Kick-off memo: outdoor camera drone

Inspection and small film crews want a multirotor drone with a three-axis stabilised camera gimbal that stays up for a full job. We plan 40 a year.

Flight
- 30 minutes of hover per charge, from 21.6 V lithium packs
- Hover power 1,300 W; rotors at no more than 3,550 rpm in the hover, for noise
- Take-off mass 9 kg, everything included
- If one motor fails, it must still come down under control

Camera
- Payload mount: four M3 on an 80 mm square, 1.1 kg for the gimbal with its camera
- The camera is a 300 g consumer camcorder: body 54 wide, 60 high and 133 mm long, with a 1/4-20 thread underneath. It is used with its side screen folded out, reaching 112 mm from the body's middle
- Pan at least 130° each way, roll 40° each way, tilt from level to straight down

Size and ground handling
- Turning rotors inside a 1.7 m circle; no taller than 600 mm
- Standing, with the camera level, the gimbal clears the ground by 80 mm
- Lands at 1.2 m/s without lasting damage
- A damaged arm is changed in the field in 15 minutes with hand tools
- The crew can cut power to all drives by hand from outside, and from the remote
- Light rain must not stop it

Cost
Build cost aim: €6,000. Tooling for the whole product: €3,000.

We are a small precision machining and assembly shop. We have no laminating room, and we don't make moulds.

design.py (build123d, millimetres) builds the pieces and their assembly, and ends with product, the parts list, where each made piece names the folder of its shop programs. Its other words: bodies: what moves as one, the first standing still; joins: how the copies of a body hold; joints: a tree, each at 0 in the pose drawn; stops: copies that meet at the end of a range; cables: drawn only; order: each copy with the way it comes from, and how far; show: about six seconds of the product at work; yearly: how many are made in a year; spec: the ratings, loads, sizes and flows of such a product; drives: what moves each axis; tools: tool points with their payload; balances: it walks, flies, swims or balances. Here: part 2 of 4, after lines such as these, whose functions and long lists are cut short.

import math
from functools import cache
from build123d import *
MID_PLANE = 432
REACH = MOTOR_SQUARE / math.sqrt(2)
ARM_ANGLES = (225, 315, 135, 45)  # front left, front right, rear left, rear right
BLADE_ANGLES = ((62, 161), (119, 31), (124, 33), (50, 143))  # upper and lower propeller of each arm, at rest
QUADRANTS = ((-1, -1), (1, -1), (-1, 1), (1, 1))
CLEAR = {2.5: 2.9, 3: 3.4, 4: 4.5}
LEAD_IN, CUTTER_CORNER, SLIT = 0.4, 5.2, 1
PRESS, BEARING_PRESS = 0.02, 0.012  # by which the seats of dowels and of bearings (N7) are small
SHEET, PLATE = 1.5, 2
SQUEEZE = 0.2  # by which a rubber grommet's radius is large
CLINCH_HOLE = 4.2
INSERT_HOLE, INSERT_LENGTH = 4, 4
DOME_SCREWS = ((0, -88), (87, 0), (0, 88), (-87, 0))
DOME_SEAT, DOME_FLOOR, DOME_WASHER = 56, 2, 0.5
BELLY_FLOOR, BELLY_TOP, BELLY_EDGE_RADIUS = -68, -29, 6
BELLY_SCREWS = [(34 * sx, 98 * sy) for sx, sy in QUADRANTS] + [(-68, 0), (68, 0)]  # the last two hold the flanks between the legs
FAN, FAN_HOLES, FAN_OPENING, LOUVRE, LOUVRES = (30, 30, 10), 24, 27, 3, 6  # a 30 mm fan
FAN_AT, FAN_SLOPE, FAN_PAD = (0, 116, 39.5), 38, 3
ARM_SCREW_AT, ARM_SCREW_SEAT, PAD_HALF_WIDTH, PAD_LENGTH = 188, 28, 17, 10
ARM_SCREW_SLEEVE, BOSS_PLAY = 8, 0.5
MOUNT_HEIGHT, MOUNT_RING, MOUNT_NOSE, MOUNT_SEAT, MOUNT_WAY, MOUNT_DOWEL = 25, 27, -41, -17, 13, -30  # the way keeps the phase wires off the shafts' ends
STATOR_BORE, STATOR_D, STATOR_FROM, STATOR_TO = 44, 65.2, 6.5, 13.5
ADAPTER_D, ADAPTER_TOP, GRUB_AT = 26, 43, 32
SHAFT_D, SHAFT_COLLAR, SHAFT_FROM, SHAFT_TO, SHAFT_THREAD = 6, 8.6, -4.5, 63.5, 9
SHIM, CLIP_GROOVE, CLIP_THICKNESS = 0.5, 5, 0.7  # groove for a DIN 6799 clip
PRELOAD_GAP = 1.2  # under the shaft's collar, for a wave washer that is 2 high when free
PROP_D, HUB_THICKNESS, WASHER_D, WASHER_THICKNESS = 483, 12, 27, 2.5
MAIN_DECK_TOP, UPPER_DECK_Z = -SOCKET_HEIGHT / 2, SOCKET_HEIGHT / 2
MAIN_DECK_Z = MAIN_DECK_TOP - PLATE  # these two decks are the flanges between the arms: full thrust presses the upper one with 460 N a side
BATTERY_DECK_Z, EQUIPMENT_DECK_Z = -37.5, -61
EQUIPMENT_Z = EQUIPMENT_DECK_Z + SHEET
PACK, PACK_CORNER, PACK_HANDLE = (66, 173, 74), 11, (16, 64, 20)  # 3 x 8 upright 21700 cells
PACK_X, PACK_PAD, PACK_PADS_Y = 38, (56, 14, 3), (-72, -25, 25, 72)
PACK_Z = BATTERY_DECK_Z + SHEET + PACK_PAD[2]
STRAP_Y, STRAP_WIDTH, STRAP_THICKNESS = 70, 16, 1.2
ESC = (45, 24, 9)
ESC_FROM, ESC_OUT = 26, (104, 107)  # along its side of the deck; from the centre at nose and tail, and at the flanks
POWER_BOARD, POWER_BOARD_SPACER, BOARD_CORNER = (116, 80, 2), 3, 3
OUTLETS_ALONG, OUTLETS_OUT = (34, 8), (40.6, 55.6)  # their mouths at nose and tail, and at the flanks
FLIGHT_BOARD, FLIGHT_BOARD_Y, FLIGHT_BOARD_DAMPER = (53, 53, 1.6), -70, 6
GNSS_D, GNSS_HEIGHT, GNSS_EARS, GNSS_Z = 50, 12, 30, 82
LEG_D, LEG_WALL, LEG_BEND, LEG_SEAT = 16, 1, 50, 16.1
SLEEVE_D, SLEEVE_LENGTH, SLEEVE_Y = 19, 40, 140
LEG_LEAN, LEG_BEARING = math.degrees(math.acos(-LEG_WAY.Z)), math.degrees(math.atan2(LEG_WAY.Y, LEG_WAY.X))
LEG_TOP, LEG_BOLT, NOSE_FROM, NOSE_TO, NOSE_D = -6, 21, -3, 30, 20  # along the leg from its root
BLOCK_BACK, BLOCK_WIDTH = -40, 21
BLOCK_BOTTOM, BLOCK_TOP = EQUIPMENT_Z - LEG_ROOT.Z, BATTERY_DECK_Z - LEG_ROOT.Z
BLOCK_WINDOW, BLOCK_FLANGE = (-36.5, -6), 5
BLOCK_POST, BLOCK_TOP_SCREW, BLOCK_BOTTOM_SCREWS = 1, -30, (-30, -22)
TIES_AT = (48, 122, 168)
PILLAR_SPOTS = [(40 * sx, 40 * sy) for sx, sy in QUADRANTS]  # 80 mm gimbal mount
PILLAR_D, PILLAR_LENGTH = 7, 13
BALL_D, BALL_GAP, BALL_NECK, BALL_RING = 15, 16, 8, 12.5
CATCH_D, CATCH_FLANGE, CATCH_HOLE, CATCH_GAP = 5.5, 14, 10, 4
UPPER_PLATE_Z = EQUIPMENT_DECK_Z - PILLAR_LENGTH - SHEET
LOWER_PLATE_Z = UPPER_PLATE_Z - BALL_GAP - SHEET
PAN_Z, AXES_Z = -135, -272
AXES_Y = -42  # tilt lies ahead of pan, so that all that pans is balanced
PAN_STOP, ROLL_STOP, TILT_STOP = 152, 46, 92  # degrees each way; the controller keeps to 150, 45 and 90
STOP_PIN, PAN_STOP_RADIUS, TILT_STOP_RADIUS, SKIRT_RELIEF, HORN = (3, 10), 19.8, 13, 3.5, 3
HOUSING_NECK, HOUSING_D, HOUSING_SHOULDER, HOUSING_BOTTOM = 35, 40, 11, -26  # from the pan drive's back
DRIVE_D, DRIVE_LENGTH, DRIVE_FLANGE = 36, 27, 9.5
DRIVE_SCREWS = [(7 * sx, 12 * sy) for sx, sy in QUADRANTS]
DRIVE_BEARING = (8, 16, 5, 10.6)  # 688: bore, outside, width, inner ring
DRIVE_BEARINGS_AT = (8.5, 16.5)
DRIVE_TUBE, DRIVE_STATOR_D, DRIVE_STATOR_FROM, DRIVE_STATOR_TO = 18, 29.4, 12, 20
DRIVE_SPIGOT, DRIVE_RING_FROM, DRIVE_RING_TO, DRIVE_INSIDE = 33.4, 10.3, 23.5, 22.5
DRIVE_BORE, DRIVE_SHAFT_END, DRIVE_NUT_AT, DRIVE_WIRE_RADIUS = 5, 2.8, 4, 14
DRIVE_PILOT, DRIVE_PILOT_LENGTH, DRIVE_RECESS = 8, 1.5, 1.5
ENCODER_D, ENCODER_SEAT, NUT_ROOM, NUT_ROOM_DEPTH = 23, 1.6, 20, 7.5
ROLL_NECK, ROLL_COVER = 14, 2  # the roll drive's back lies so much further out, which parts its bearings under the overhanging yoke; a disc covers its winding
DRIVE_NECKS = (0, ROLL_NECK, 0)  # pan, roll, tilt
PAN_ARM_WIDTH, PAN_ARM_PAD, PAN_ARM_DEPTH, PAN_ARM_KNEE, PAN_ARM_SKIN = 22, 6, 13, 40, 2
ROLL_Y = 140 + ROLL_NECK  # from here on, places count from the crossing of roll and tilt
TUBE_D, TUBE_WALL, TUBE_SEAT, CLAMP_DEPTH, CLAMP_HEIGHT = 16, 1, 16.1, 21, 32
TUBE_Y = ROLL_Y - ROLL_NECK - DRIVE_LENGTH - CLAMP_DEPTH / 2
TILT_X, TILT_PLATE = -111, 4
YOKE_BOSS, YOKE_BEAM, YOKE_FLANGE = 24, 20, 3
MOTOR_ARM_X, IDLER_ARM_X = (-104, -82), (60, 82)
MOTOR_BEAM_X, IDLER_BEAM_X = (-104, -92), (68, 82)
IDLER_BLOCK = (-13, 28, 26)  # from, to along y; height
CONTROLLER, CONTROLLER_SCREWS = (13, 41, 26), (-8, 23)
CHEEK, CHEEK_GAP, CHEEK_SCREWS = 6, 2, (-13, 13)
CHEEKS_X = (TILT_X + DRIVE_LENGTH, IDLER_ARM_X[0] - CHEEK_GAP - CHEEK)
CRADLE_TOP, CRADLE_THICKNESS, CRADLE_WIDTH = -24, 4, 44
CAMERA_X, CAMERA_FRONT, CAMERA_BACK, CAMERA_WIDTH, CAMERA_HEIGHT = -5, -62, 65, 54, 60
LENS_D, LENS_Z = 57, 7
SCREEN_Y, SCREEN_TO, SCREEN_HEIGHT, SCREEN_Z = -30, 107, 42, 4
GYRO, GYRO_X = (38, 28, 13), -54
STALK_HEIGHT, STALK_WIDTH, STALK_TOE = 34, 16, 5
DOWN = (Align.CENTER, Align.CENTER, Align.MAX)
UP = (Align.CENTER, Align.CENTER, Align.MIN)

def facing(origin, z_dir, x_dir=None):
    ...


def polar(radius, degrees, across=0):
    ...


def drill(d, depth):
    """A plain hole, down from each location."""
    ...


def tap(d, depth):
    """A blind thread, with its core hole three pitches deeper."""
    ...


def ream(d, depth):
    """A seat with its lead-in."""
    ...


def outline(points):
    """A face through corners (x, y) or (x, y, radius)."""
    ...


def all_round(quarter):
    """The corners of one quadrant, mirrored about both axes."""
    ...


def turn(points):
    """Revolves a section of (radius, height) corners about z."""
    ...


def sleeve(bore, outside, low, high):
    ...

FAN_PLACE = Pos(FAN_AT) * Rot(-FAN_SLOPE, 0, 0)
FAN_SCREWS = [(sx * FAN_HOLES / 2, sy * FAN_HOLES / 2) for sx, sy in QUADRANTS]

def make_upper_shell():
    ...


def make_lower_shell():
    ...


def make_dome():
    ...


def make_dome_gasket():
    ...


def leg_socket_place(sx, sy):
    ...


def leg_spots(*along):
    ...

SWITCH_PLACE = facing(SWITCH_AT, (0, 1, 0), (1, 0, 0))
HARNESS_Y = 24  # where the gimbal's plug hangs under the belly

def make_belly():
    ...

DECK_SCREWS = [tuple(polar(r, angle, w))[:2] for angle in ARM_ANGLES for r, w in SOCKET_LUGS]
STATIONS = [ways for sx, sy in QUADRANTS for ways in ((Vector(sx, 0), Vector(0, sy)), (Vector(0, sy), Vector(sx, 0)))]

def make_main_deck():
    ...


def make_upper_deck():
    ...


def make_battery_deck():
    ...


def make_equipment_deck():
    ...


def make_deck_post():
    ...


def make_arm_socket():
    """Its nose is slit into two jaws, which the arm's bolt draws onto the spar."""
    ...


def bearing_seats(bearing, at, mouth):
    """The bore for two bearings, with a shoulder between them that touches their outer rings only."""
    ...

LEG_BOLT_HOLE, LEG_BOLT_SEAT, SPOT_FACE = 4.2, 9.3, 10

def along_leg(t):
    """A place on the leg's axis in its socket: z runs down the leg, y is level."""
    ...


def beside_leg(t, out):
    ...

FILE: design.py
def leg_socket_side(nose_to):
    """The socket from the side, with the square stock for its nose down to nose_to."""
    half = BLOCK_WIDTH / 2
    front = (*beside_leg(LEG_TOP, half), CUTTER_CORNER)
    heel = (beside_leg(0, -half)[0] + (beside_leg(0, -half)[1] - BLOCK_BOTTOM) * math.tan(math.radians(LEG_LEAN)), BLOCK_BOTTOM, CUTTER_CORNER)
    nose = [beside_leg(nose_to, -half), beside_leg(nose_to, half)]
    with BuildSketch(mode=Mode.PRIVATE) as side:
        add(outline([(front[0], BLOCK_TOP, 1), (BLOCK_BACK, BLOCK_TOP, 1), (BLOCK_BACK, BLOCK_BOTTOM, 1), heel, *nose, front]))
        with Locations((sum(BLOCK_WINDOW) / 2, (BLOCK_BOTTOM + BLOCK_TOP) / 2)):
            RectangleRounded(BLOCK_WINDOW[1] - BLOCK_WINDOW[0], BLOCK_TOP - BLOCK_BOTTOM - 2 * BLOCK_FLANGE, 4.2, mode=Mode.SUBTRACT)
    return side.sketch


POST_THREAD = 11.2


@cache
def make_leg_socket():
    with BuildPart() as part:
        extrude(Plane.XZ * leg_socket_side(NOSE_FROM), BLOCK_WIDTH / 2, both=True)
        with Locations(along_leg(NOSE_TO)):
            Cylinder(NOSE_D / 2, NOSE_TO - NOSE_FROM, align=DOWN)
            ream(LEG_SEAT, NOSE_TO - LEG_TOP)
        with Locations([along_leg(LEG_BOLT) * Rot(90 * s, 0, 0) * Pos(0, 0, LEG_BOLT_SEAT) for s in (-1, 1)]):
            Cylinder(SPOT_FACE / 2, NOSE_D, align=UP, mode=Mode.SUBTRACT)
            drill(LEG_BOLT_HOLE, LEG_BOLT_SEAT)
        with Locations((BLOCK_POST, 0, BLOCK_TOP)):
            tap(4, POST_THREAD)
        with Locations((BLOCK_TOP_SCREW, 0, BLOCK_TOP), *[facing((u, 0, BLOCK_BOTTOM), (0, 0, -1)) for u in BLOCK_BOTTOM_SCREWS]):
            drill(3, BLOCK_FLANGE + 1)
    return part.part


# ================================================================ gimbal
BALL_SPOTS = [tuple(Vector(x, y) + polar(BALL_RING, math.degrees(math.atan2(y, x)) + turn_by))[:2] for x, y in PILLAR_SPOTS for turn_by in (60, 180, 300)]
PILLAR_OUTSIDE = [(PILLAR_D / 2 - LEAD_IN, 0), (PILLAR_D / 2, LEAD_IN), (PILLAR_D / 2, PILLAR_LENGTH - LEAD_IN), (PILLAR_D / 2 - LEAD_IN, PILLAR_LENGTH)]


@cache
def make_gimbal_pillar():
    with BuildPart() as part:
        turn([(1.5, 0), *PILLAR_OUTSIDE, (1.5, PILLAR_LENGTH)])
    return part.part


CATCH_LENGTH = UPPER_PLATE_Z - LOWER_PLATE_Z + CATCH_GAP + SHEET
CATCH_OUTSIDE = [(CATCH_FLANGE / 2, 0), (CATCH_FLANGE / 2, SHEET), (CATCH_D / 2, SHEET), (CATCH_D / 2, CATCH_LENGTH)]
CATCH_BORE = 3.2


@cache
def make_drop_catch():
    """Hangs free through the lower damper plate; its flange holds the gimbal if the balls tear."""
    with BuildPart() as part:
        turn([(CATCH_BORE / 2, 0), *CATCH_OUTSIDE, (CATCH_BORE / 2, CATCH_LENGTH)])
    return part.part


def damper_plate(pillar_hole):
    with BuildSketch(mode=Mode.PRIVATE) as plate:
        add(outline(all_round([(15, 40, 12), (34, 59, 7), (50, 59, 7), (59, 50, 7), (59, 34, 7), (40, 15, 12)])))
        with Locations(BALL_SPOTS):
            Circle(BALL_NECK / 2, mode=Mode.SUBTRACT)
        with Locations(PILLAR_SPOTS):
            Circle(pillar_hole / 2, mode=Mode.SUBTRACT)
    return plate.sketch


@cache
def make_upper_damper_plate():
    with BuildPart() as part:
        extrude(damper_plate(CLEAR[3]), SHEET)
        Hole(31)
    return part.part


@cache
def make_lower_damper_plate():
    with BuildPart() as part:
        extrude(damper_plate(CATCH_HOLE), SHEET)
        Hole(10)
        with Locations([(y, x) for x, y in DRIVE_SCREWS]):
            Hole(CLEAR[3] / 2)
    return part.part


HOUSING_TOP, HOUSING_GROOVE = LOWER_PLATE_Z - PAN_Z, (-1.5, 0, 0.6)  # from, to, deep
HOUSING_OUTSIDE = [(HOUSING_D / 2, HOUSING_BOTTOM, 0.8), (HOUSING_D / 2, HOUSING_SHOULDER, 1.5), (HOUSING_NECK / 2, HOUSING_SHOULDER), (HOUSING_NECK / 2, HOUSING_TOP)]
HOUSING_INSIDE = [(DRIVE_D / 2 + 0.6, HOUSING_BOTTOM), (DRIVE_D / 2 + 0.6, -DRIVE_FLANGE + 0.55), (DRIVE_D / 2 + 0.05, -DRIVE_FLANGE + 1.1), (DRIVE_D / 2 + 0.05, 0), (16, 0), (16, HOUSING_TOP)]


def pan_tooth():
    """What is left of the skirt's edge at the back: the pan arm's stop pin meets its flanks."""
    half = PAN_STOP_RADIUS * math.sin(math.radians(PAN_STOP)) - STOP_PIN[0] / 2
    return outline([(-half, 12), (half, 12), (half, HOUSING_D / 2 + 2), (-half, HOUSING_D / 2 + 2)])


@cache
def make_pan_housing():
    with BuildPart() as part:
        turn([(HOUSING_D / 2 - 1, HOUSING_BOTTOM), *HOUSING_OUTSIDE, *HOUSING_INSIDE[::-1]])
        add(sleeve(HOUSING_D - 2 * HOUSING_GROOVE[2], HOUSING_D + 2, *HOUSING_GROOVE[:2]), mode=Mode.SUBTRACT)
        with BuildSketch(Plane.XY.offset(HOUSING_BOTTOM)):
            Circle(HOUSING_D)
            add(pan_tooth(), mode=Mode.SUBTRACT)
        extrude(amount=SKIRT_RELIEF, mode=Mode.SUBTRACT)
    return part.part


DRIVE_TUBE_TOP = DRIVE_BEARINGS_AT[1] + DRIVE_BEARING[2]
DRIVE_BASE_FLANGE = [(DRIVE_D / 2 - LEAD_IN, 0), (DRIVE_D / 2, LEAD_IN), (DRIVE_D / 2, DRIVE_FLANGE), (DRIVE_TUBE / 2 + 1, DRIVE_FLANGE)]
DRIVE_BASE_TUBE = [(DRIVE_TUBE / 2 + 1, DRIVE_STATOR_FROM), (DRIVE_TUBE / 2 - 0.02, DRIVE_STATOR_FROM), (DRIVE_TUBE / 2 - 0.02, DRIVE_TUBE_TOP - 0.3), (DRIVE_TUBE / 2 - 0.32, DRIVE_TUBE_TOP)]
DRIVE_BASE_INSIDE = [(ENCODER_D / 2, 0), (ENCODER_D / 2, ENCODER_SEAT), (NUT_ROOM / 2, ENCODER_SEAT), (NUT_ROOM / 2, NUT_ROOM_DEPTH),
                     *bearing_seats(DRIVE_BEARING, DRIVE_BEARINGS_AT, NUT_ROOM_DEPTH)]
WIRE_SLOT, WIRE_HOLE = (5, 4), 4  # wide and deep


def necked(section, neck):
    """A drive's section, with all that lies behind the front bearing set back by the neck."""
    return [(radius, z - neck * (z < DRIVE_BEARINGS_AT[1])) for radius, z in section]


def drive_base(neck):
    with BuildPart() as part:
        turn(necked(DRIVE_BASE_FLANGE, neck) + DRIVE_BASE_TUBE + necked(DRIVE_BASE_INSIDE[::-1], neck))
        with Locations(DRIVE_SCREWS):
            Hole(1.5)
        if neck:
            add(sleeve(DRIVE_TUBE, DRIVE_D, DRIVE_FLANGE - ROLL_COVER, DRIVE_FLANGE))
        with Locations((DRIVE_WIRE_RADIUS, 0, -neck)):
            Hole(WIRE_HOLE / 2)
            Box(12, *WIRE_SLOT, align=UP, mode=Mode.SUBTRACT)
    return part.part


@cache
def make_drive_base():
    return drive_base(0)


@cache
def make_roll_drive_base():
    return drive_base(ROLL_NECK)


DRIVE_JOURNAL, DRIVE_THREAD = DRIVE_BEARING[0] / 2 - 0.005, (0.75, 6.2)  # pitch and length
DRIVE_ROTOR_OUTSIDE = [(DRIVE_JOURNAL - 0.5, DRIVE_SHAFT_END), (DRIVE_JOURNAL, DRIVE_SHAFT_END + 0.5), (DRIVE_JOURNAL, DRIVE_TUBE_TOP), (5.2, DRIVE_TUBE_TOP), (5.2, DRIVE_INSIDE),
                       (DRIVE_SPIGOT / 2 - 0.32, DRIVE_INSIDE), (DRIVE_SPIGOT / 2 - 0.02, DRIVE_INSIDE + 0.3), (DRIVE_SPIGOT / 2 - 0.02, DRIVE_RING_TO), (DRIVE_D / 2, DRIVE_RING_TO),
                       (DRIVE_D / 2, DRIVE_LENGTH - 0.6), (DRIVE_D / 2 - 0.6, DRIVE_LENGTH)]
DRIVE_NOSE = DRIVE_LENGTH + DRIVE_PILOT_LENGTH
DRIVE_ROTOR_PILOT = [(DRIVE_PILOT / 2 - 0.02, DRIVE_LENGTH), (DRIVE_PILOT / 2 - 0.02, DRIVE_NOSE - 0.3), (DRIVE_PILOT / 2 - 0.32, DRIVE_NOSE)]


def drive_rotor(neck):
    with BuildPart() as part:
        turn(necked([(DRIVE_BORE / 2, DRIVE_SHAFT_END), *DRIVE_ROTOR_OUTSIDE, *DRIVE_ROTOR_PILOT, (DRIVE_BORE / 2, DRIVE_NOSE)], neck))
        with Locations(DRIVE_SCREWS):
            Hole(1.5)
    return part.part


@cache
def make_drive_rotor():
    return drive_rotor(0)


@cache
def make_roll_drive_rotor():
    return drive_rotor(ROLL_NECK)


SPACER_BORE, SPACER_D, SPACER_LENGTH = 8.1, 10.4, DRIVE_BEARINGS_AT[1] - DRIVE_BEARINGS_AT[0] - DRIVE_BEARING[2]


@cache
def make_bearing_spacer():
    return sleeve(SPACER_BORE, SPACER_D, 0, SPACER_LENGTH)


@cache
def make_roll_bearing_spacer():
    return sleeve(SPACER_BORE, SPACER_D, 0, SPACER_LENGTH + ROLL_NECK)


PAN_FLANGE_Z = PAN_Z - DRIVE_LENGTH
ROLL_SEAT, ROLL_PAD = AXES_Y + ROLL_Y, 5
HORN_TOP = AXES_Z - (TUBE_D / 2 + PAN_ARM_WIDTH / 2 * math.sin(math.radians(ROLL_STOP))) / math.cos(math.radians(ROLL_STOP))


def pan_arm_side():
    """The pan arm in y and z: a pad under the pan drive, an open beam at 45 degrees, a pad behind the roll drive, and under it the horn that stops the yoke tube."""
    top, pad, front, tip = PAN_FLANGE_Z, DRIVE_D / 2, -PAN_STOP_RADIUS - 4, AXES_Y + TUBE_Y - 4
    upper_knee = Vector(PAN_ARM_KNEE, top)
    back = ROLL_SEAT + ROLL_PAD + 4
    drop = PAN_ARM_DEPTH * math.sqrt(2)
    under = PAN_ARM_KNEE + top - drop  # y + z on the beam's underside
    with BuildSketch(mode=Mode.PRIVATE) as side:
        add(outline([(front, top), (*tuple(upper_knee)[:2], 15), (back, top - back + PAN_ARM_KNEE, 12), (back, AXES_Z + pad + 3), (ROLL_SEAT + ROLL_PAD, AXES_Z + pad - 1, 4.2),
                     (ROLL_SEAT + ROLL_PAD, HORN_TOP - HORN, 6), (tip, HORN_TOP - HORN, 1), (tip, HORN_TOP, 1), (ROLL_SEAT, HORN_TOP, 4.2),
                     (ROLL_SEAT, under - ROLL_SEAT, 4.2), (under - top + PAN_ARM_PAD, top - PAN_ARM_PAD, 8), (front, top - PAN_ARM_PAD, 2)]))
        with Locations(Location(upper_knee, -45)):
            with Locations([(15 + 28 * k, -PAN_ARM_DEPTH / 2) for k in range(4)]):
                SlotOverall(24, PAN_ARM_DEPTH - 2 * PAN_ARM_SKIN, mode=Mode.SUBTRACT)
    return side.sketch


@cache
def make_pan_arm():
    with BuildPart() as part:
        extrude(Plane.YZ * pan_arm_side(), PAN_ARM_WIDTH / 2, both=True)
        with Locations((0, 0, PAN_FLANGE_Z), facing((0, ROLL_SEAT, AXES_Z), (0, -1, 0), (1, 0, 0))):
            with Locations(DRIVE_SCREWS):
                drill(CLEAR[3], 10)
        with Locations((0, 0, PAN_FLANGE_Z)):
            ream(DRIVE_PILOT, 10)
            with Locations((0, -PAN_STOP_RADIUS)):
                drill(STOP_PIN[0] - PRESS, 10)
    return part.part


def roll_clamp_side():
    back, high = CLAMP_DEPTH / 2, CLAMP_HEIGHT / 2
    return outline([(back, -high, 0.5), (back, high, 0.5), (-back, high, 0.8), (-back, -high, 0.8)])


@cache
def make_roll_clamp():
    """A slit collar: the upper pair of the screws that hold it to the roll drive draws it shut."""
    with BuildPart() as part:
        extrude(Plane.YZ * roll_clamp_side(), PAN_ARM_WIDTH / 2, both=True)
        with Locations([facing((s * PAN_ARM_WIDTH / 2, 0, 0), (s, 0, 0)) for s in (-1, 1)]):
            ream(TUBE_SEAT, PAN_ARM_WIDTH / 2)
        Box(PAN_ARM_WIDTH, SLIT, CLAMP_HEIGHT, align=UP, mode=Mode.SUBTRACT)
        with Locations(facing((0, CLAMP_DEPTH / 2, 0), (0, 1, 0))):
            ream(DRIVE_PILOT, CLAMP_DEPTH / 2)
        with Locations([facing((x, 0, z), (0, 1, 0)) for x, z in DRIVE_SCREWS]):
            Hole(CLEAR[3] / 2)
    return part.part


TUBE_PIN_HOLE = 3.2
TUBE_PINS_X = (sum(MOTOR_ARM_X) / 2, sum(IDLER_ARM_X) / 2)


@cache
def make_yoke_tube():
    with BuildPart() as part:
        with BuildSketch(Plane.YZ.offset(MOTOR_ARM_X[0])):
            Circle(TUBE_D / 2)
            Circle(TUBE_D / 2 - TUBE_WALL, mode=Mode.SUBTRACT)
        extrude(amount=IDLER_ARM_X[1] - MOTOR_ARM_X[0])
        with Locations([(x, 0, 0) for x in TUBE_PINS_X]):
            Hole(TUBE_PIN_HOLE / 2)
    return part.part


def slab(sketch, span, mode=Mode.ADD):
    """Extrudes a sketch in y and z between two values of x."""
    extrude(Plane.YZ.offset(span[0]) * sketch, span[1] - span[0], dir=(1, 0, 0), mode=mode)


def yoke_side(front):
    """A yoke arm from the side: the front corners, the beam and the boss round the tube."""
    half = [*front, (TUBE_Y - YOKE_BOSS / 2 - 5, YOKE_BEAM / 2, 6.2), (TUBE_Y - YOKE_BOSS / 2, YOKE_BOSS / 2, 2), (TUBE_Y + YOKE_BOSS / 2, YOKE_BOSS / 2, 5)]
    return outline(half + [(y, -z, *r) for y, z, *r in reversed(half)])


def tube_boss(x):
    with Locations(facing((x[0], TUBE_Y, 0), (-1, 0, 0)), facing((x[1], TUBE_Y, 0), (1, 0, 0))):
        ream(TUBE_SEAT, (x[1] - x[0]) / 2)
    with Locations((sum(x) / 2, TUBE_Y, YOKE_BOSS / 2)):
        drill(TUBE_PIN_HOLE, YOKE_BOSS / 2)
        drill(3, YOKE_BOSS)


def band(start, end):
    return outline([(start, -30), (end, -30), (end, 30), (start, 30)])


def beam_window(beam_from):
    start, end, half = beam_from + 2, TUBE_Y - YOKE_BOSS / 2 - 3, YOKE_BEAM / 2 - YOKE_FLANGE
    return outline([(start, -half, 4.2), (end, -half, 4.2), (end, half, 4.2), (start, half, 4.2)])


MOTOR_ARM_STEP, DRIVE_SEAT = (DRIVE_D / 2 + 2, DRIVE_D / 2 + 14), DRIVE_D + 0.05


def motor_arm_side():
    pad = DRIVE_D / 2 + 1.5
    return yoke_side([(-pad, pad, pad - 0.5), (8, pad, 20), (MOTOR_ARM_STEP[1], YOKE_BEAM / 2, 20)])


@cache
def make_motor_arm():
    outer, boss = TILT_X - TILT_PLATE, TUBE_Y - YOKE_BOSS / 2
    with BuildPart() as part:
        slab(motor_arm_side(), (outer, MOTOR_ARM_X[1]))
        slab(band(-30, MOTOR_ARM_STEP[0]), (TILT_X + DRIVE_RECESS, 0), Mode.SUBTRACT)
        slab(band(-30, boss), (MOTOR_BEAM_X[1], 0), Mode.SUBTRACT)
        slab(band(MOTOR_ARM_STEP[1], 120), (outer, MOTOR_BEAM_X[0]), Mode.SUBTRACT)
        slab(beam_window(MOTOR_ARM_STEP[1]), (outer, 0), Mode.SUBTRACT)
        tube_boss(MOTOR_ARM_X)
        with Locations(facing((TILT_X + DRIVE_RECESS, 0, 0), (1, 0, 0))):
            drill(DRIVE_SEAT, DRIVE_RECESS)
            drill(DRIVE_BEARING[0], DRIVE_RECESS + TILT_PLATE)  # for the bar on which the yoke is bonded
        with Locations([facing((TILT_X, y, z), (1, 0, 0)) for z, y in DRIVE_SCREWS]):
            drill(CLEAR[3], TILT_PLATE)
    return part.part


CONTROLLER_THREAD, IDLER_RELIEF, IDLER_WAY = 8, (14, 9), 8.5
WEIGHT_X, WEIGHT_SCREW, WEIGHT_THREAD = (62, IDLER_ARM_X[1]), (sum(IDLER_BEAM_X) / 2, 54, YOKE_BEAM / 2 - YOKE_FLANGE), 6


def weight_side():
    start, end, half = IDLER_BLOCK[1] + 2.3, TUBE_Y - YOKE_BOSS / 2 - 3.3, YOKE_BEAM / 2 - YOKE_FLANGE
    return outline([(start, 0.3 - half, 4.5), (end, 0.3 - half, 4.5), (end, half, 4.5), (start, half, 4.5)])


def idler_arm_side():
    start, end, height = IDLER_BLOCK
    return yoke_side([(start, height / 2, 3), (end, height / 2, 3), (end + 3, YOKE_BEAM / 2, 4.2)])


@cache
def make_idler_arm():
    with BuildPart() as part:
        slab(idler_arm_side(), IDLER_ARM_X)
        slab(band(IDLER_BLOCK[1], TUBE_Y - YOKE_BOSS / 2), (0, IDLER_BEAM_X[0]), Mode.SUBTRACT)
        slab(beam_window(IDLER_BLOCK[1]), IDLER_ARM_X, Mode.SUBTRACT)
        tube_boss(IDLER_ARM_X)
        with Locations(facing((IDLER_ARM_X[0], 0, 0), (-1, 0, 0))):
            ream(DRIVE_BEARING[1] - BEARING_PRESS, DRIVE_BEARING[2])
            drill(*IDLER_RELIEF)
            drill(IDLER_WAY, IDLER_ARM_X[1] - IDLER_ARM_X[0])
        with Locations(facing((IDLER_ARM_X[0], TILT_STOP_RADIUS, 0), (-1, 0, 0))):
            drill(STOP_PIN[0] - PRESS, STOP_PIN[1] / 2)
            drill(STOP_PIN[0] - 0.2, STOP_PIN[1] / 2 + 1.5)
        with Locations([facing((IDLER_ARM_X[1], y, 0), (1, 0, 0)) for y in CONTROLLER_SCREWS]):
            tap(3, CONTROLLER_THREAD)
        with Locations(Pos(WEIGHT_SCREW) * Pos(0, 0, YOKE_FLANGE)):
            drill(CLEAR[3], YOKE_FLANGE)
    return part.part


@cache
def make_balance_weight():
    """Lies in the idler arm's window and offsets the tilt drive; sliding the tube in the roll clamp trims the rest."""
    with BuildPart() as part:
        slab(weight_side(), WEIGHT_X)
        with Locations(WEIGHT_SCREW):
            tap(3, WEIGHT_THREAD)
    return part.part


CHEEK_THREAD, CHEEK_FOOT, STOP_SLOT = 7, CHEEK_SCREWS[1] + 5, 4


def cheek_side():
    return outline([(-CHEEK_FOOT, CRADLE_TOP), (CHEEK_FOOT, CRADLE_TOP), (CHEEK_FOOT, -12, 6), (12, 17, 5), (-12, 17, 5), (-CHEEK_FOOT, -12, 6)])


def cheek_foot():
    with Locations([facing((CHEEK / 2, y, CRADLE_TOP), (0, 0, -1)) for y in CHEEK_SCREWS]):
        tap(3, CHEEK_THREAD)


@cache
def make_cradle_cheek():
    with BuildPart() as part:
        slab(cheek_side(), (0, CHEEK))
        with Locations(facing((0, 0, 0), (-1, 0, 0), (0, 1, 0))):
            ream(DRIVE_PILOT, CHEEK)
            with Locations(DRIVE_SCREWS):
                drill(CLEAR[3], CHEEK)
        cheek_foot()
    return part.part


def idler_cheek_side():
    top = CHEEK_FOOT - 0.5
    return outline([(-CHEEK_FOOT, CRADLE_TOP), (CHEEK_FOOT, CRADLE_TOP), (CHEEK_FOOT, CHEEK_FOOT, top), (-CHEEK_FOOT, CHEEK_FOOT, top)])


def stop_slot():
    """The idler arm's stop pin runs in it."""
    half = TILT_STOP - math.degrees((STOP_SLOT - STOP_PIN[0]) / 2 / TILT_STOP_RADIUS)
    with BuildSketch(mode=Mode.PRIVATE) as slot:
        with BuildLine(mode=Mode.PRIVATE) as way:
            CenterArc((0, 0), TILT_STOP_RADIUS, -half, 2 * half)
        SlotArc(way.edge(), STOP_SLOT)
    return slot.sketch


@cache
def make_idler_cheek():
    with BuildPart() as part:
        slab(idler_cheek_side(), (0, CHEEK))
        slab(stop_slot(), (0, CHEEK), Mode.SUBTRACT)
        with Locations(facing((CHEEK, 0, 0), (1, 0, 0))):
            ream(DRIVE_BEARING[0], CHEEK)
        cheek_foot()
    return part.part


PIN_COLLAR, PIN_LENGTH, PIN_SEAT = CHEEK + CHEEK_GAP - 0.5, CHEEK + CHEEK_GAP + DRIVE_BEARING[2] + 1, (DRIVE_BEARING[0] + PRESS) / 2
PIN_OUTSIDE = [(PIN_SEAT - LEAD_IN, 0), (PIN_SEAT, LEAD_IN), (PIN_SEAT, CHEEK), (SPACER_D / 2, CHEEK), (SPACER_D / 2, PIN_COLLAR),
               (DRIVE_JOURNAL, PIN_COLLAR), (DRIVE_JOURNAL, PIN_LENGTH - LEAD_IN), (DRIVE_JOURNAL - LEAD_IN, PIN_LENGTH)]


@cache
def make_idler_pin():
    """Tight in its cheek and free to slide in its bearing; the camera's leads pass through it."""
    with BuildPart() as part:
        turn([(DRIVE_BORE / 2 + LEAD_IN, 0), *PIN_OUTSIDE, (DRIVE_BORE / 2 + LEAD_IN, PIN_LENGTH), (DRIVE_BORE / 2, PIN_LENGTH - LEAD_IN), (DRIVE_BORE / 2, LEAD_IN)])
    return part.part


CRADLE_SCREWS = [(x + CHEEK / 2, y) for x in CHEEKS_X for y in CHEEK_SCREWS]


def cradle_plan():
    start, end = CHEEKS_X[0] - 2, CHEEKS_X[1] + CHEEK + 1
    with BuildSketch(mode=Mode.PRIVATE) as plan:
        with Locations(((start + end) / 2, 0)):
            RectangleRounded(end - start, CRADLE_WIDTH, 4)
        with Locations((CAMERA_X, 0)):  # balance slot for the 1/4-20 tripod screw
            SlotCenterToCenter(26, 6.6, rotation=90, mode=Mode.SUBTRACT)
        with Locations((GYRO_X, 0), (30, 0)):
            RectangleRounded(28, 20, 5, mode=Mode.SUBTRACT)
    return plan.sketch


@cache
def make_cradle_plate():
    with BuildPart() as part:
        extrude(cradle_plan(), -CRADLE_THICKNESS)
        with Locations(CRADLE_SCREWS):
            Hole(CLEAR[3] / 2)
    return part.part


STALK_FOOT, STALK_RADIUS, STALK_SCREW = 7.5, 2, STALK_HEIGHT - 6


@cache
def make_antenna_stalk():
    """An angle under the yoke's pin screw; its upright leg carries a flat antenna."""
    with BuildPart() as part:
        back = STALK_FOOT + PLATE
        side = outline([(-STALK_TOE, 0), (back, 0, STALK_RADIUS + PLATE), (back, STALK_HEIGHT), (STALK_FOOT, STALK_HEIGHT), (STALK_FOOT, PLATE, STALK_RADIUS), (-STALK_TOE, PLATE)])
        extrude(Plane.XZ * side, STALK_WIDTH / 2, both=True)
        with Locations((0, 0, PLATE), facing((back, 0, STALK_SCREW), (1, 0, 0))):
            drill(CLEAR[3], PLATE)
    return part.part


# ================================================================ standard parts
SCREW_HEADS = {"ISO4762": {3: (5.5, 3, 2.5), 4: (7, 4, 3)}, "ISO7380": {3: (5.7, 1.65, 2)}}  # across, high, key
NUTS = {"ISO4032 M3": (3, 5.5, 2.4, 0), "ISO10511 M4": (4, 7, 3.2, 1.8), "ISO4032 M6": (6, 10, 5.2, 0), "ISO4035 M8x0.75": (8, 13, 4, 0), "SMA": (6.35, 8, 2, 0),
        "switch": (16, 18, 2.5, 0)}


def hexagon(across, low, high, mode=Mode.ADD):
    extrude(Face(Wire.make_polygon([polar(across / math.sqrt(3), angle) + Vector(0, 0, low) for angle in range(0, 360, 60)])), high - low, dir=(0, 0, 1), mode=mode)


@cache
def make_screw(standard, d, length):
    across, high, key = SCREW_HEADS[standard][d]
    head = [(across / 2, high - 0.3), (across / 2 - 0.3, high)] if standard == "ISO4762" else [(across / 2, 0.3), (across * 0.4, high * 0.7), (across * 0.25, high)]
    with BuildPart() as part:
        turn([(0, -length), (d / 2 - 0.35, -length), (d / 2, 0.35 - length), (d / 2, 0), (across / 2, 0), *head, (0, high)])
        hexagon(key, high * 0.4, high, Mode.SUBTRACT)
    return part.part


@cache
def make_nut(size):
    d, across, high, collar = NUTS[size]
    with BuildPart() as part:
        hexagon(across, 0, high)
        Cylinder(across * 0.47, high + collar, align=UP)
        Hole(d / 2)
    return part.part


@cache
def make_grub_screw():
    with BuildPart() as part:
        turn([(0, -10), (1.15, -10), (1.5, -9.65), (1.5, 0), (0, 0)])
        hexagon(1.5, -2, 0, Mode.SUBTRACT)
    return part.part


@cache
def make_dowel(d, length):
    with BuildPart() as part:
        Cylinder(d / 2, length, align=UP)
        chamfer(part.edges().filter_by(GeomType.CIRCLE), 0.3)
    return part.part


RING_CORNER, BALL, BALL_PLAY = 0.2, 2.4, 0.1


def ball_row(bearing, play, mode):
    """The balls and their cage as one ring, which runs in the inner ring's groove"""
    with Locations((0, 0, bearing[2] / 2)):
        Torus((bearing[0] + bearing[1]) / 4, BALL / 2 + play, mode=mode)


@cache
def make_inner_ring(bearing):
    bore, wide, shoulder = bearing[0] / 2, bearing[2], bearing[3] / 2
    with BuildPart() as part:
        turn([(bore, 0, RING_CORNER), (shoulder, 0), (shoulder, wide), (bore, wide, RING_CORNER)])
        ball_row(bearing, BALL_PLAY, Mode.SUBTRACT)
    return part.part


@cache
def make_outer_ring(bearing):
    outside, wide, shield = bearing[1] / 2, bearing[2], bearing[3] / 2 + 0.1
    race = (outside + shield) / 2 - 0.35
    with BuildPart() as part:
        turn([(outside, 0, RING_CORNER), (outside, wide, RING_CORNER), (race, wide), (race, wide - 0.3), (shield, wide - 0.3), (shield, 0.3), (race, 0.3), (race, 0)])
        ball_row(bearing, 0, Mode.ADD)
    return part.part


@cache
def make_shim(bearing):
    return sleeve(bearing[0] + 0.1, bearing[3], 0, SHIM)


@cache
def make_wave_washer():
    return sleeve(SHAFT_D + 0.2, SHAFT_COLLAR, 0, PRELOAD_GAP)


@cache
def make_arm_sleeve():
    return sleeve(4.3, ARM_SCREW_SLEEVE, 0, ARM_SCREW_SEAT - PAD_HALF_WIDTH)


ARM_NUT, ARM_NUT_THREAD = 15, 10


@cache
def make_arm_nut():
    with BuildPart() as part:
        turn([(2, 0), (ARM_SCREW_SLEEVE / 2, 0), (ARM_SCREW_SLEEVE / 2, ARM_NUT, 0.5), (0, ARM_NUT), (0, ARM_NUT_THREAD), (2, ARM_NUT_THREAD)])
        hexagon(3, ARM_NUT - 3, ARM_NUT, Mode.SUBTRACT)
    return part.part


@cache
def make_clip():
    with BuildPart() as part:
        with BuildSketch():
            Circle(5.5)
            Circle(CLIP_GROOVE / 2, mode=Mode.SUBTRACT)
            Polygon((0, -2.05), (1.5, -2.05), (6, -3), (6, 3), (1.5, 2.05), (0, 2.05), align=None, mode=Mode.SUBTRACT)
        extrude(amount=CLIP_THICKNESS)
    return part.part


@cache
def make_insert():
    return sleeve(3, INSERT_HOLE, -INSERT_LENGTH, 0)


@cache
def make_sealing_washer():
    return sleeve(3.2, 6, 0, DOME_WASHER)


@cache
def make_clinch_nut():
    with BuildPart() as part:
        turn([(1.5, -0.9), (CLINCH_HOLE / 2, -0.9), (CLINCH_HOLE / 2, 0), (3.15, 0), (3.15, 1.5), (1.5, 1.5)])
    return part.part


SWITCH_BUSH, SWITCH_DEPTH, SWITCH_TAGS = 10, 18, 4


@cache
def make_stop_switch():
    with BuildPart() as part:
        turn([(0, -SWITCH_DEPTH), (7, -SWITCH_DEPTH), (7, -SWITCH_BUSH), (8, -SWITCH_BUSH), (8, 0), (10, 0), (10, 4), (6, 4), (6, 9), (12.5, 9), (12.5, 15, 4), (0, 16)])
        with Locations((0, 0, -SWITCH_DEPTH)), GridLocations(6, 3, 2, 4):
            Box(2, 0.6, SWITCH_TAGS, align=DOWN)
    return part.part


# ================================================================ bought units
MOTOR_STATOR = (STATOR_BORE, STATOR_D, STATOR_FROM, STATOR_TO, 24, 2.5, 2.4)  # then slots, coil overhang, back iron
DRIVE_STATOR = (DRIVE_TUBE, DRIVE_STATOR_D, DRIVE_STATOR_FROM, DRIVE_STATOR_TO, 12, 1.7, 1.5)


@cache
def make_stator_core(stator):
    bore, d, low, high, slots, _, iron = stator
    with BuildPart() as part:
        with BuildSketch(Plane.XY.offset(low)):
            Circle(d / 2)
            Circle(d / 2 - 0.9, mode=Mode.SUBTRACT)
            with PolarLocations(d / 2, slots, 180 / slots):
                Rectangle(3, 1.5, mode=Mode.SUBTRACT)
            with PolarLocations((bore + d) / 4, slots):
                Rectangle((d - bore) / 2 - 1, 2.4)
            Circle(bore / 2 + iron)
            Circle(bore / 2, mode=Mode.SUBTRACT)
        extrude(amount=high - low)
    return part.part


@cache
def make_stator_winding(stator):
    bore, d, low, high, slots, overhang, iron = stator
    inner, outer = bore / 2 + iron + 0.2, d / 2 - 1.3
    with BuildPart() as coil:
        with BuildSketch(Plane((inner, 0, (low + high) / 2), (0, 0, 1), (1, 0, 0))):
            RectangleRounded(high - low + 2 * overhang, 2 * math.pi * inner / slots - 0.5, overhang * 0.9)
            Rectangle(high - low, 2.4, mode=Mode.SUBTRACT)
        extrude(amount=outer - inner)
    with BuildPart() as part:
        add(sleeve(2 * inner + 1, 2 * inner + 3, low - overhang + 0.3, low - 0.3))
        with PolarLocations(0, slots):
            add(coil.part)
    return part.part


@cache
def make_magnet_ring(outside, inside, low, high, stator, magnets):
    gap = stator[1] / 2 + 0.35
    with BuildPart() as part:
        add(sleeve(inside, outside, low, high))
        with BuildSketch(Plane.XY.offset(stator[2] - 0.75)):
            with PolarLocations(gap, magnets):
                Rectangle(inside / 2 - gap + 0.1, 2 * math.pi * gap / magnets * 0.8, align=(Align.MIN, Align.CENTER))
        extrude(amount=stator[3] - stator[2] + 1.5)
    return part.part


ENCODER_RING = 1.5


@cache
def make_encoder_ring():
    return sleeve(DRIVE_BEARING[0] + 0.2, 12.6, DRIVE_NUT_AT - ENCODER_RING, DRIVE_NUT_AT)


@cache
def make_harness_bush():
    """Lines the hollow pan shaft, with its shoulder in the pan arm."""
    bore, shank, shoulder = DRIVE_BORE / 2 - 0.5, DRIVE_BORE / 2 - 0.05, DRIVE_PILOT / 2 - 0.1
    with BuildPart() as part:
        turn([(bore, DRIVE_SHAFT_END), (shank, DRIVE_SHAFT_END), (shank, DRIVE_NOSE), (shoulder, DRIVE_NOSE), (shoulder, DRIVE_LENGTH + PAN_ARM_PAD), (bore, DRIVE_LENGTH + PAN_ARM_PAD, 1.5)])
    return part.part


@cache
def make_lead_grommet():
    return sleeve(2.6, WIRE_HOLE + 2 * SQUEEZE, WIRE_SLOT[1], DRIVE_FLANGE)


@cache
def make_idler_grommet():
    return sleeve(DRIVE_BORE + 1, IDLER_WAY + 2 * SQUEEZE, IDLER_RELIEF[1], IDLER_ARM_X[1] - IDLER_ARM_X[0])


@cache
def make_tube_grommet():
    bore, shank = TUBE_D / 2 - TUBE_WALL - 1.5, TUBE_D / 2 - TUBE_WALL + SQUEEZE
    with BuildPart() as part:
        turn([(bore, -5), (shank, -5), (shank, 0), (TUBE_D / 2, 0), (TUBE_D / 2, 1, 0.5), (bore, 1, 0.5)])
    return part.part


@cache
def make_encoder_board():
    with BuildPart() as part:
        add(sleeve(7, ENCODER_D - 0.1, ENCODER_SEAT - 1.2, ENCODER_SEAT))
        with Locations((-6.5, 0, ENCODER_SEAT)):
            Box(4, 4, 0.5, align=UP)
    return part.part


@cache
def make_case(size, ribs=0):
    """A cased electronic unit, with cooling ribs if it runs warm."""
    with BuildPart() as part:
        with BuildSketch():
            RectangleRounded(size[0], size[1], 2)
        extrude(amount=size[2])
        if ribs:
            with Locations((0, 0, size[2])), GridLocations(0, size[1] / (ribs + 1), 1, ribs):
                Box(size[0] - 12, size[1] / (ribs + 1) / 2, 1.5, align=DOWN, mode=Mode.SUBTRACT)
    return part.part

@cache
def make_fan():
    """Frame and impeller as one."""
    with BuildPart() as part:
        add(make_case(FAN))
        add(sleeve(15, FAN[0] - 2, 0, FAN[2]), mode=Mode.SUBTRACT)
        with Locations((0, 0, FAN[2] / 2)), PolarLocations(10.7, 7):
            Box(7.6, 7, 1, rotation=(50, 0, 0))
        with Locations(FAN_SCREWS):
            Hole(1.6)
    return part.part


@cache
def make_board_spacer():
    return sleeve(3.2, 6, 0, POWER_BOARD_SPACER)


@cache
def make_board_damper():
    with BuildPart() as part:
        turn([(0, -4), (1.5, -4), (1.5, 0), (3.5, 0), (3.5, FLIGHT_BOARD_DAMPER), (1.5, FLIGHT_BOARD_DAMPER), (1.5, 0.6), (0, 0.6)])
    return part.part


@cache
def make_satellite_receiver():
    with BuildPart() as part:
        turn([(0, -GNSS_HEIGHT), (GNSS_D / 2, -GNSS_HEIGHT, 2), (GNSS_D / 2, 3, 3), (0, 3)])
        with BuildSketch():
            SlotCenterToCenter(2 * GNSS_EARS, 9)
            with GridLocations(2 * GNSS_EARS, 0, 2, 1):
                Circle(CLEAR[3] / 2, mode=Mode.SUBTRACT)
        extrude(amount=-2)
    return part.part


SMA_THREAD, SMA_FLANGE, SMA_STUB, SMA_SHANK = 6.35, 2.5, 9, 9


@cache
def make_antenna_jack():
    with BuildPart() as part:
        turn([(0, -SMA_SHANK), (SMA_THREAD / 2, -SMA_SHANK), (SMA_THREAD / 2, SMA_STUB), (2.3, SMA_STUB), (2.3, SMA_STUB - 2), (0, SMA_STUB - 2)])
        hexagon(9, 0, SMA_FLANGE)
    return part.part


@cache
def make_rod_antenna(height):
    with BuildPart() as part:
        turn([(SMA_THREAD / 2, SMA_FLANGE), (3.9, SMA_FLANGE), (3.9, 10), (2, 12), (1.6, height, 1.2), (0, height), (0, SMA_STUB), (SMA_THREAD / 2, SMA_STUB)])
    return part.part


# Plugs: length of a half, width, height, the places of the contacts and their diameter
XT90, MR30, HARNESS_PLUG = (18, 21, 10, (-5.5, 5.5), 4.5), (12, 11.7, 5.2, (-3.5, 0, 3.5), 2), (9, 12, 5, (-3.5, 0, 3.5), 2)
XT30 = (12, 10.2, 5.2, (), 0)  # its contacts lie in the board's outlet
PLUG_X, PLUG_Y, PLUG_Z = -5.5, 49.5, PACK[2] + 8  # well aside from the compass
PHASES_APART, PHASES_OVER_BOLT = 3.7, 5
PHASE_PLUG_AT = Pos(MR30[0] + 2 - ESC[0] / 2, 0, ESC[2] + MR30[2] / 2)
HARNESS_PLUG_AT, HARNESS_WAY = Vector(2.5, HARNESS_Y, -76), Vector(0, -1, -1).normalized()


@cache
def make_plug(kind):
    length, width, height, contacts, d = kind
    with BuildPart() as part:
        Box(length, width, height, align=(Align.MIN, Align.CENTER, Align.CENTER))
        fillet(part.edges().filter_by(Axis.X), height / 5)
        for y in contacts:
            with Locations(facing((0, y, 0), (-1, 0, 0))):
                drill(d, 0.45 * length)
    return part.part


@cache
def make_socket(kind):
    length, width, height, contacts, d = kind
    with BuildPart() as part:
        Box(length, width, height, align=(Align.MAX, Align.CENTER, Align.CENTER))
        fillet(part.edges().filter_by(Axis.X), height / 5)
        with Locations([facing((0, y, 0), (1, 0, 0)) for y in contacts]):
            Cylinder(d / 2, 0.4 * length, align=UP)
    return part.part


@cache
def make_speed_controller():
    """The motor's plug is pushed into the socket on its top."""
    with BuildPart() as part:
        add(make_case(ESC, 5))
        add(PHASE_PLUG_AT * make_socket(MR30))
        with Locations(PHASE_PLUG_AT):
            Box(MR30[0], MR30[1] - 3, MR30[2], align=(Align.MAX, Align.CENTER, Align.MAX))
    return part.part


@cache
def make_edging(slot, thickness):
    length, width = slot
    with BuildPart() as part:
        for z, high, grow in ((-1, 1, 2), (0, thickness, 2 * SQUEEZE), (thickness, 1, 2)):
            with BuildSketch(Plane.XY.offset(z)):
                SlotOverall(length + grow, width + grow)
                SlotOverall(length - 2, width - 2, mode=Mode.SUBTRACT)
            extrude(amount=high)
    return part.part


@cache
def make_battery():
    with BuildPart() as part:
        with BuildSketch():
            RectangleRounded(PACK[0], PACK[1], PACK_CORNER)
        extrude(amount=PACK[2])
        fillet(part.faces().filter_by(Plane.XY).edges(), 2)
        with BuildSketch(Plane.YZ.offset(-PACK_HANDLE[0] / 2)), Locations((0, PACK[2])):  # webbing handle
            SlotOverall(PACK_HANDLE[1], 2 * PACK_HANDLE[2])
            SlotOverall(PACK_HANDLE[1] - 3, 2 * PACK_HANDLE[2] - 3, mode=Mode.SUBTRACT)
        extrude(amount=PACK_HANDLE[0])
    return part.part


@cache
def make_battery_strap():
    low, high = BATTERY_DECK_Z - PACK_Z, PACK[2]
    with BuildPart() as part:
        with BuildSketch(Plane.XZ), Locations((0, (low + high) / 2)):
            RectangleRounded(PACK[0] + 2 * STRAP_THICKNESS, high - low + 2 * STRAP_THICKNESS, STRAP_THICKNESS + 0.5)
            RectangleRounded(PACK[0], high - low, 0.5, mode=Mode.SUBTRACT)
        extrude(amount=STRAP_WIDTH / 2, both=True)
    return part.part


@cache
def make_skid_sleeve():
    return sleeve(LEG_D, SLEEVE_D, -SLEEVE_LENGTH / 2, SLEEVE_LENGTH / 2)


LEAD_D = 2.6
LEAD_OFFSET = (LEG_D + LEAD_D) / 2 + 0.2


CLIP, CLIP_WAY = (10, 7, 6), (7.4, 4.4)


@cache
def make_harness_clip():
    with BuildPart() as part:
        with BuildSketch(), Locations((0, CLIP[1] / 2)):
            RectangleRounded(CLIP[0], CLIP[1], 1)
            SlotOverall(*CLIP_WAY, mode=Mode.SUBTRACT)
        extrude(amount=CLIP[2])
    return part.part


@cache
def make_cable_tie():
    with BuildPart() as part:
        with BuildSketch():
            Circle(LEG_D / 2 + 1)
            with Locations((LEAD_OFFSET, 0)):
                Circle(LEAD_D / 2 + 1.4)
                Circle(LEAD_D / 2 + 0.4, mode=Mode.SUBTRACT)
            Circle(LEG_D / 2, mode=Mode.SUBTRACT)
            with Locations((0, LEG_D / 2)):
                Rectangle(4, 3.5, align=(Align.CENTER, Align.MIN))
        extrude(amount=1.8, both=True)
    return part.part


@cache
def make_harness_tie():
    with BuildPart() as part:
        with BuildSketch():
            beam = outline([(PAN_ARM_WIDTH / 2, 0), (-PAN_ARM_WIDTH / 2, 0), (-PAN_ARM_WIDTH / 2, -PAN_ARM_DEPTH), (0, -PAN_ARM_DEPTH - 7, 3), (PAN_ARM_WIDTH / 2, -PAN_ARM_DEPTH)])
            add(beam)
            offset(amount=1)
            add(beam, mode=Mode.SUBTRACT)
        extrude(amount=1.8, both=True)
    return part.part


@cache
def make_video_plug():
    with BuildPart() as part:
        turn([(0, 0), (2, 0), (2.5, 5), (5, 7), (5, 19), (4, 19), (4, 22), (0, 22)])
    return part.part


@cache
def make_damper_ball():
    neck, high = BALL_NECK / 2, BALL_GAP + SHEET
    with BuildPart() as part:
        turn([(2, -SHEET - 1.5), (neck + 0.5, -SHEET - 1.5), (neck + 1.5, -SHEET), (neck, -SHEET), (neck, 0), (neck + 1, 0), (BALL_D / 2 + 1.5, BALL_GAP / 2, 9), (neck + 1, BALL_GAP),
              (neck, BALL_GAP), (neck, high), (neck + 1.5, high), (neck + 0.5, high + 1.5), (2, high + 1.5), (2, BALL_GAP), (5, BALL_GAP / 2), (2, 0)])
    return part.part


TRIPOD_THREAD, TRIPOD_DEPTH = 6.35, 6.5  # 1/4-20 UNC
LENS_X, LENS_GLASS, LENS_RECESS = CAMERA_X + 2, 44, 4
SCREEN_FROM, SCREEN_THICKNESS = CAMERA_X + CAMERA_WIDTH / 2, 10
DISPLAY, DISPLAY_X = (58, 34), 67


@cache
def make_camcorder():
    middle, top = CRADLE_TOP + CAMERA_HEIGHT / 2, CRADLE_TOP + CAMERA_HEIGHT
    half = CAMERA_WIDTH / 2
    with BuildPart() as part:
        section = outline([(CAMERA_X - half, CRADLE_TOP, 6), (CAMERA_X + half, CRADLE_TOP, 4), (CAMERA_X + half, top, 14), (CAMERA_X - half, top, 17)])
        extrude(Plane.XZ.offset(-CAMERA_BACK) * section, CAMERA_BACK - SCREEN_Y + 8, dir=(0, -1, 0))
        fillet(part.faces().sort_by(Axis.Y)[-1].edges(), 3)
        barrel = outline([(0, -LENS_RECESS), (LENS_GLASS / 2, -LENS_RECESS), (LENS_GLASS / 2 + 2, 0), (LENS_D / 2, 0, 2), (LENS_D / 2, -9), (LENS_D / 2 - 1.5, -9), (LENS_D / 2 - 1.5, -11),
                          (LENS_D / 2 - 0.5, -11), (LENS_D / 2 - 3, -36), (0, -36)])
        revolve(facing((LENS_X, CAMERA_FRONT, LENS_Z), (0, -1, 0)) * Plane.XZ.location * barrel, Axis((LENS_X, 0, LENS_Z), (0, 1, 0)))
        microphone = outline([(-53, top - 10), (-50, top + 4, 3), (-28, top + 6, 10), (-10, top - 2), (-10, top - 10)])
        slab(microphone, (LENS_X - 13, LENS_X + 13))
        with Locations((CAMERA_X, CAMERA_BACK, middle - 4)):  # its battery
            Box(32, 12, 42)
        with Locations((CAMERA_X - 3, CAMERA_BACK - 15, top)):  # zoom lever
            Box(9, 5, 6)
        with Locations((CAMERA_X + 7, CAMERA_BACK - 9, top - 2)):  # shutter button
            Cylinder(3.5, 7)
        with BuildSketch(Plane.XZ.offset(-SCREEN_Y - SCREEN_THICKNESS / 2)):
            with Locations(((SCREEN_FROM + 7 + SCREEN_TO) / 2, SCREEN_Z)):
                RectangleRounded(SCREEN_TO - SCREEN_FROM - 7, SCREEN_HEIGHT, 6)
            with Locations((SCREEN_FROM + 2, SCREEN_Z)):
                Rectangle(14, SCREEN_HEIGHT - 8)
        extrude(amount=SCREEN_THICKNESS)
        with Locations((DISPLAY_X, SCREEN_Y - SCREEN_THICKNESS / 2, SCREEN_Z)):
            Box(DISPLAY[0], 2, DISPLAY[1], mode=Mode.SUBTRACT)
        strap = outline([(-half, -32), (-half - 16, -12, 20), (-half - 16, 40, 20), (-half, 60), (-half, 57), (-half - 13.5, 39, 18), (-half - 13.5, -11, 18), (-half, -29)])
        extrude(Pos(CAMERA_X + 0.5, 0, CRADLE_TOP + 10) * strap, 18, dir=(0, 0, 1))
        with Locations(facing((CAMERA_X, 0, CRADLE_TOP), (0, 0, -1))):
            drill(TRIPOD_THREAD, TRIPOD_DEPTH)
    return part.part


@cache
def make_camcorder_lens():
    with BuildPart() as part:
        turn([(0, 0), (LENS_GLASS / 2 - 0.1, 0), (LENS_GLASS / 2 - 0.1, 0.8), (6, 2.5, 60), (0, 2.5)])
    return part.part


@cache
def make_camcorder_display():
    with BuildPart() as part:
        Box(DISPLAY[0], 0.8, DISPLAY[1], align=(Align.CENTER, Align.MAX, Align.CENTER))
    return part.part


@cache
def make_tripod_screw():
    with BuildPart() as part:
        turn([(0, -4), (9, -4, 1), (9, 0), (TRIPOD_THREAD / 2, 0), (TRIPOD_THREAD / 2, CRADLE_THICKNESS + 4.5), (0, CRADLE_THICKNESS + 4.5)])
        with BuildSketch(Plane.XZ), Locations((0, -15.5)):  # its folding handle hangs down
            RectangleRounded(33, 28, 5)
            RectangleRounded(29, 24, 3, mode=Mode.SUBTRACT)
        extrude(amount=1, both=True)
    return part.part


@cache
def make_gimbal_controller():
    with BuildPart() as part:
        Box(*CONTROLLER, align=(Align.MIN, Align.MIN, Align.CENTER))
        fillet(part.edges().filter_by(Axis.X), 3)
        with Locations([facing((CONTROLLER[0], y - IDLER_BLOCK[0], 0), (1, 0, 0)) for y in CONTROLLER_SCREWS]):
            drill(CLEAR[3], CONTROLLER[0])
    return part.part


KNUCKLE = 9


@cache
def make_flat_antenna(turned, blade_x):
    with BuildPart() as part:
        with Locations(facing((0, 0, 0), (-1, 0, 0))):
            Cylinder(4.5, KNUCKLE, align=DOWN)
            drill(3, 6)
        with Locations((KNUCKLE - 1.75, 0, 3)):
            Box(2.5, 2.5, 5, align=UP)
        with BuildSketch(Plane((blade_x, 0, 26.5), polar(1, turned), polar(1, turned - 90))):
            RectangleRounded(14, 40, 2)
        extrude(amount=1.25, both=True)
    return part.part


# ================================================================ places
HUB = Pos(0, 0, MID_PLANE)
OVER, UNDER = Location(), Rot(180, 0, 0)
ARMS = [HUB * Rot(0, 0, angle) for angle in ARM_ANGLES]
PODS = [arm * Pos(REACH, 0, 0) for arm in ARMS]
FACE = Pos(0, 0, MOUNT_HEIGHT / 2)
STATORS = [pod * side * FACE for pod in PODS for side in (OVER, UNDER)]
BELLS = [Pos(pod.position) * Rot(0, 0, angle) * side * FACE for pod, angles in zip(PODS, BLADE_ANGLES) for side, angle in zip((OVER, UNDER), angles)]
PROP_AT = Pos(0, 0, ADAPTER_TOP + HUB_THICKNESS / 2)
LEGS = [HUB * leg_socket_place(sx, sy) for sx, sy in QUADRANTS]
LEG_BOLTS = [leg * along_leg(LEG_BOLT) * Rot(90 * sx * sy, 0, 0) for leg, (sx, sy) in zip(LEGS, QUADRANTS)]
PACKS = [HUB * Rot(0, 0, angle) * Pos(PACK_X, 0, PACK_Z) for angle in (0, 180)]
AXES = HUB * Pos(0, AXES_Y, AXES_Z)
IDLER = AXES * facing((IDLER_ARM_X[0], 0, 0), (1, 0, 0))
DRIVE_BASES = [HUB * facing((0, 0, PAN_Z), (0, 0, -1), (0, 1, 0)), AXES * facing((0, ROLL_Y - ROLL_NECK, 0), (0, -1, 0), (-1, 0, 0)), AXES * facing((TILT_X, 0, 0), (1, 0, 0), (0, 0, 1))]
DRIVE_ROTORS = [base * Rot(0, 0, angle) for base, angle in zip(DRIVE_BASES, (90, 0, 90))]
DRIVE_BACKS, DRIVE_TAILS = ([place * Pos(0, 0, -neck) for place, neck in zip(places, DRIVE_NECKS)] for places in (DRIVE_BASES, DRIVE_ROTORS))
GIMBAL_BEARINGS = [*(end * Pos(0, 0, z) for ends in zip(DRIVE_BACKS, DRIVE_BASES) for end, z in zip(ends, DRIVE_BEARINGS_AT)), IDLER]
SPACERS = [tail * Pos(0, 0, DRIVE_BEARINGS_AT[0] + DRIVE_BEARING[2]) for tail in DRIVE_TAILS]
STALKS = [AXES * Location((x, TUBE_Y, YOKE_BOSS / 2), angle) for x, angle in zip(TUBE_PINS_X, (180, 0))]
VIDEO_PLUG = LEGS[0] * along_leg(TIES_AT[1] + 8) * Rot(0, 0, 55) * Pos(13.5, -9, 0) * Rot(-90, 0, 0)
POWER_PLUG = LEGS[0] * along_leg(TIES_AT[2] + 20) * Rot(0, 0, 35) * Pos(12.5, 0, 0)


POWER_Z = EQUIPMENT_Z + POWER_BOARD_SPACER + POWER_BOARD[2]


def outlet(r):
    """The mouth of that rotor's outlet on the power board."""
    along, outward = STATIONS[r]
    return along * OUTLETS_ALONG[r % 2] + outward * OUTLETS_OUT[r % 2] + Vector(0, 0, POWER_Z + XT30[2] / 2)


ESCS = [HUB * facing(along * (ESC_FROM + ESC[0] / 2) + outward * ESC_OUT[r % 2] + Vector(0, 0, MAIN_DECK_TOP), (0, 0, 1), along) for r, (along, outward) in enumerate(STATIONS)]
ARM_BOLTS = [arm * facing((ARM_SCREW_AT, 0, 0), (0, -sx, 0)) for arm, (sx, _) in zip(ARMS, QUADRANTS)]  # heads to the front
SWITCH, FAN_SEAT = HUB * SWITCH_PLACE, HUB * FAN_PLACE
STOP_PINS = [HUB * Pos(0, -PAN_STOP_RADIUS, PAN_FLANGE_Z - PAN_ARM_PAD), AXES * facing((IDLER_ARM_X[0] - STOP_PIN[1] / 2, TILT_STOP_RADIUS, 0), (1, 0, 0))]


def level(spots, z, side=OVER):
    return [HUB * Pos(x, y, z) * side for x, y in spots]


def on_each(places, spots, z, side=OVER):
    return [place * Pos(x, y, z) * side for place in places for x, y in spots]


CENTRE = [(0, 0)]

if __name__ == "__main__":
    button6, button8, button10, button16, button30 = (make_screw("ISO7380", 3, length) for length in (6, 8, 10, 16, 30))
    cap10, cap20, cap25, cap40, cap50 = (make_screw("ISO4762", 3, length) for length in (10, 20, 25, 40, 50))
    assembly = Compound(children=[
        *[p * make_main_deck() for p in level(CENTRE, MAIN_DECK_Z)],  # Main deck
        *[p * make_upper_deck() for p in level(CENTRE, UPPER_DECK_Z)],  # Upper deck
        *[p * make_battery_deck() for p in level(CENTRE, BATTERY_DECK_Z)],  # Battery deck
        *[p * make_equipment_deck() for p in level(CENTRE, EQUIPMENT_DECK_Z)],  # Equipment deck
        *[p * make_arm_socket() for p in ARMS],  # Arm socket
        *[p * button8 for p in level(DECK_SCREWS, MAIN_DECK_Z, UNDER) + level(DECK_SCREWS, UPPER_DECK_Z + PLATE)],  # Deck screw, thread lock
        *[p * make_deck_post() for p in level(leg_spots(BLOCK_POST), BATTERY_DECK_Z + SHEET)],  # Deck post
        *[p * make_screw("ISO4762", 4, 35) for p in level(leg_spots(BLOCK_POST), MAIN_DECK_TOP)],  # Post screw, thread lock
        HUB * make_upper_shell(),  # Upper shell-1
        HUB * make_lower_shell(),  # Lower shell-1
        HUB * make_dome(),  # Dome-1
        HUB * make_dome_gasket(),  # Dome gasket-1
        *[p * make_insert() for p in level(DOME_SCREWS, DOME_SEAT) + level([(-GNSS_EARS, 0), (GNSS_EARS, 0)], GNSS_Z, UNDER)],  # Insert
        *[p * make_sealing_washer() for p in level(DOME_SCREWS, DOME_SEAT + DOME_FLOOR)],  # Sealing washer
        *[p * button6 for p in level(DOME_SCREWS, DOME_SEAT + DOME_FLOOR + DOME_WASHER)],  # Dome screw, locking patch
        FAN_SEAT * Pos(0, 0, -FAN_PAD - FAN[2]) * make_fan(),  # Fan-1
        *[p * button16 for p in on_each([FAN_SEAT], FAN_SCREWS, 0)],  # Fan screw, thread lock
        *[p * make_nut("ISO4032 M3") for p in on_each([FAN_SEAT], FAN_SCREWS, -FAN_PAD - FAN[2], UNDER)],  # Fan nut, thread lock
        HUB * make_belly(),  # Belly-1
        *[p * button10 for p in level(BELLY_SCREWS, BELLY_FLOOR, UNDER)],  # Belly screw, thread lock
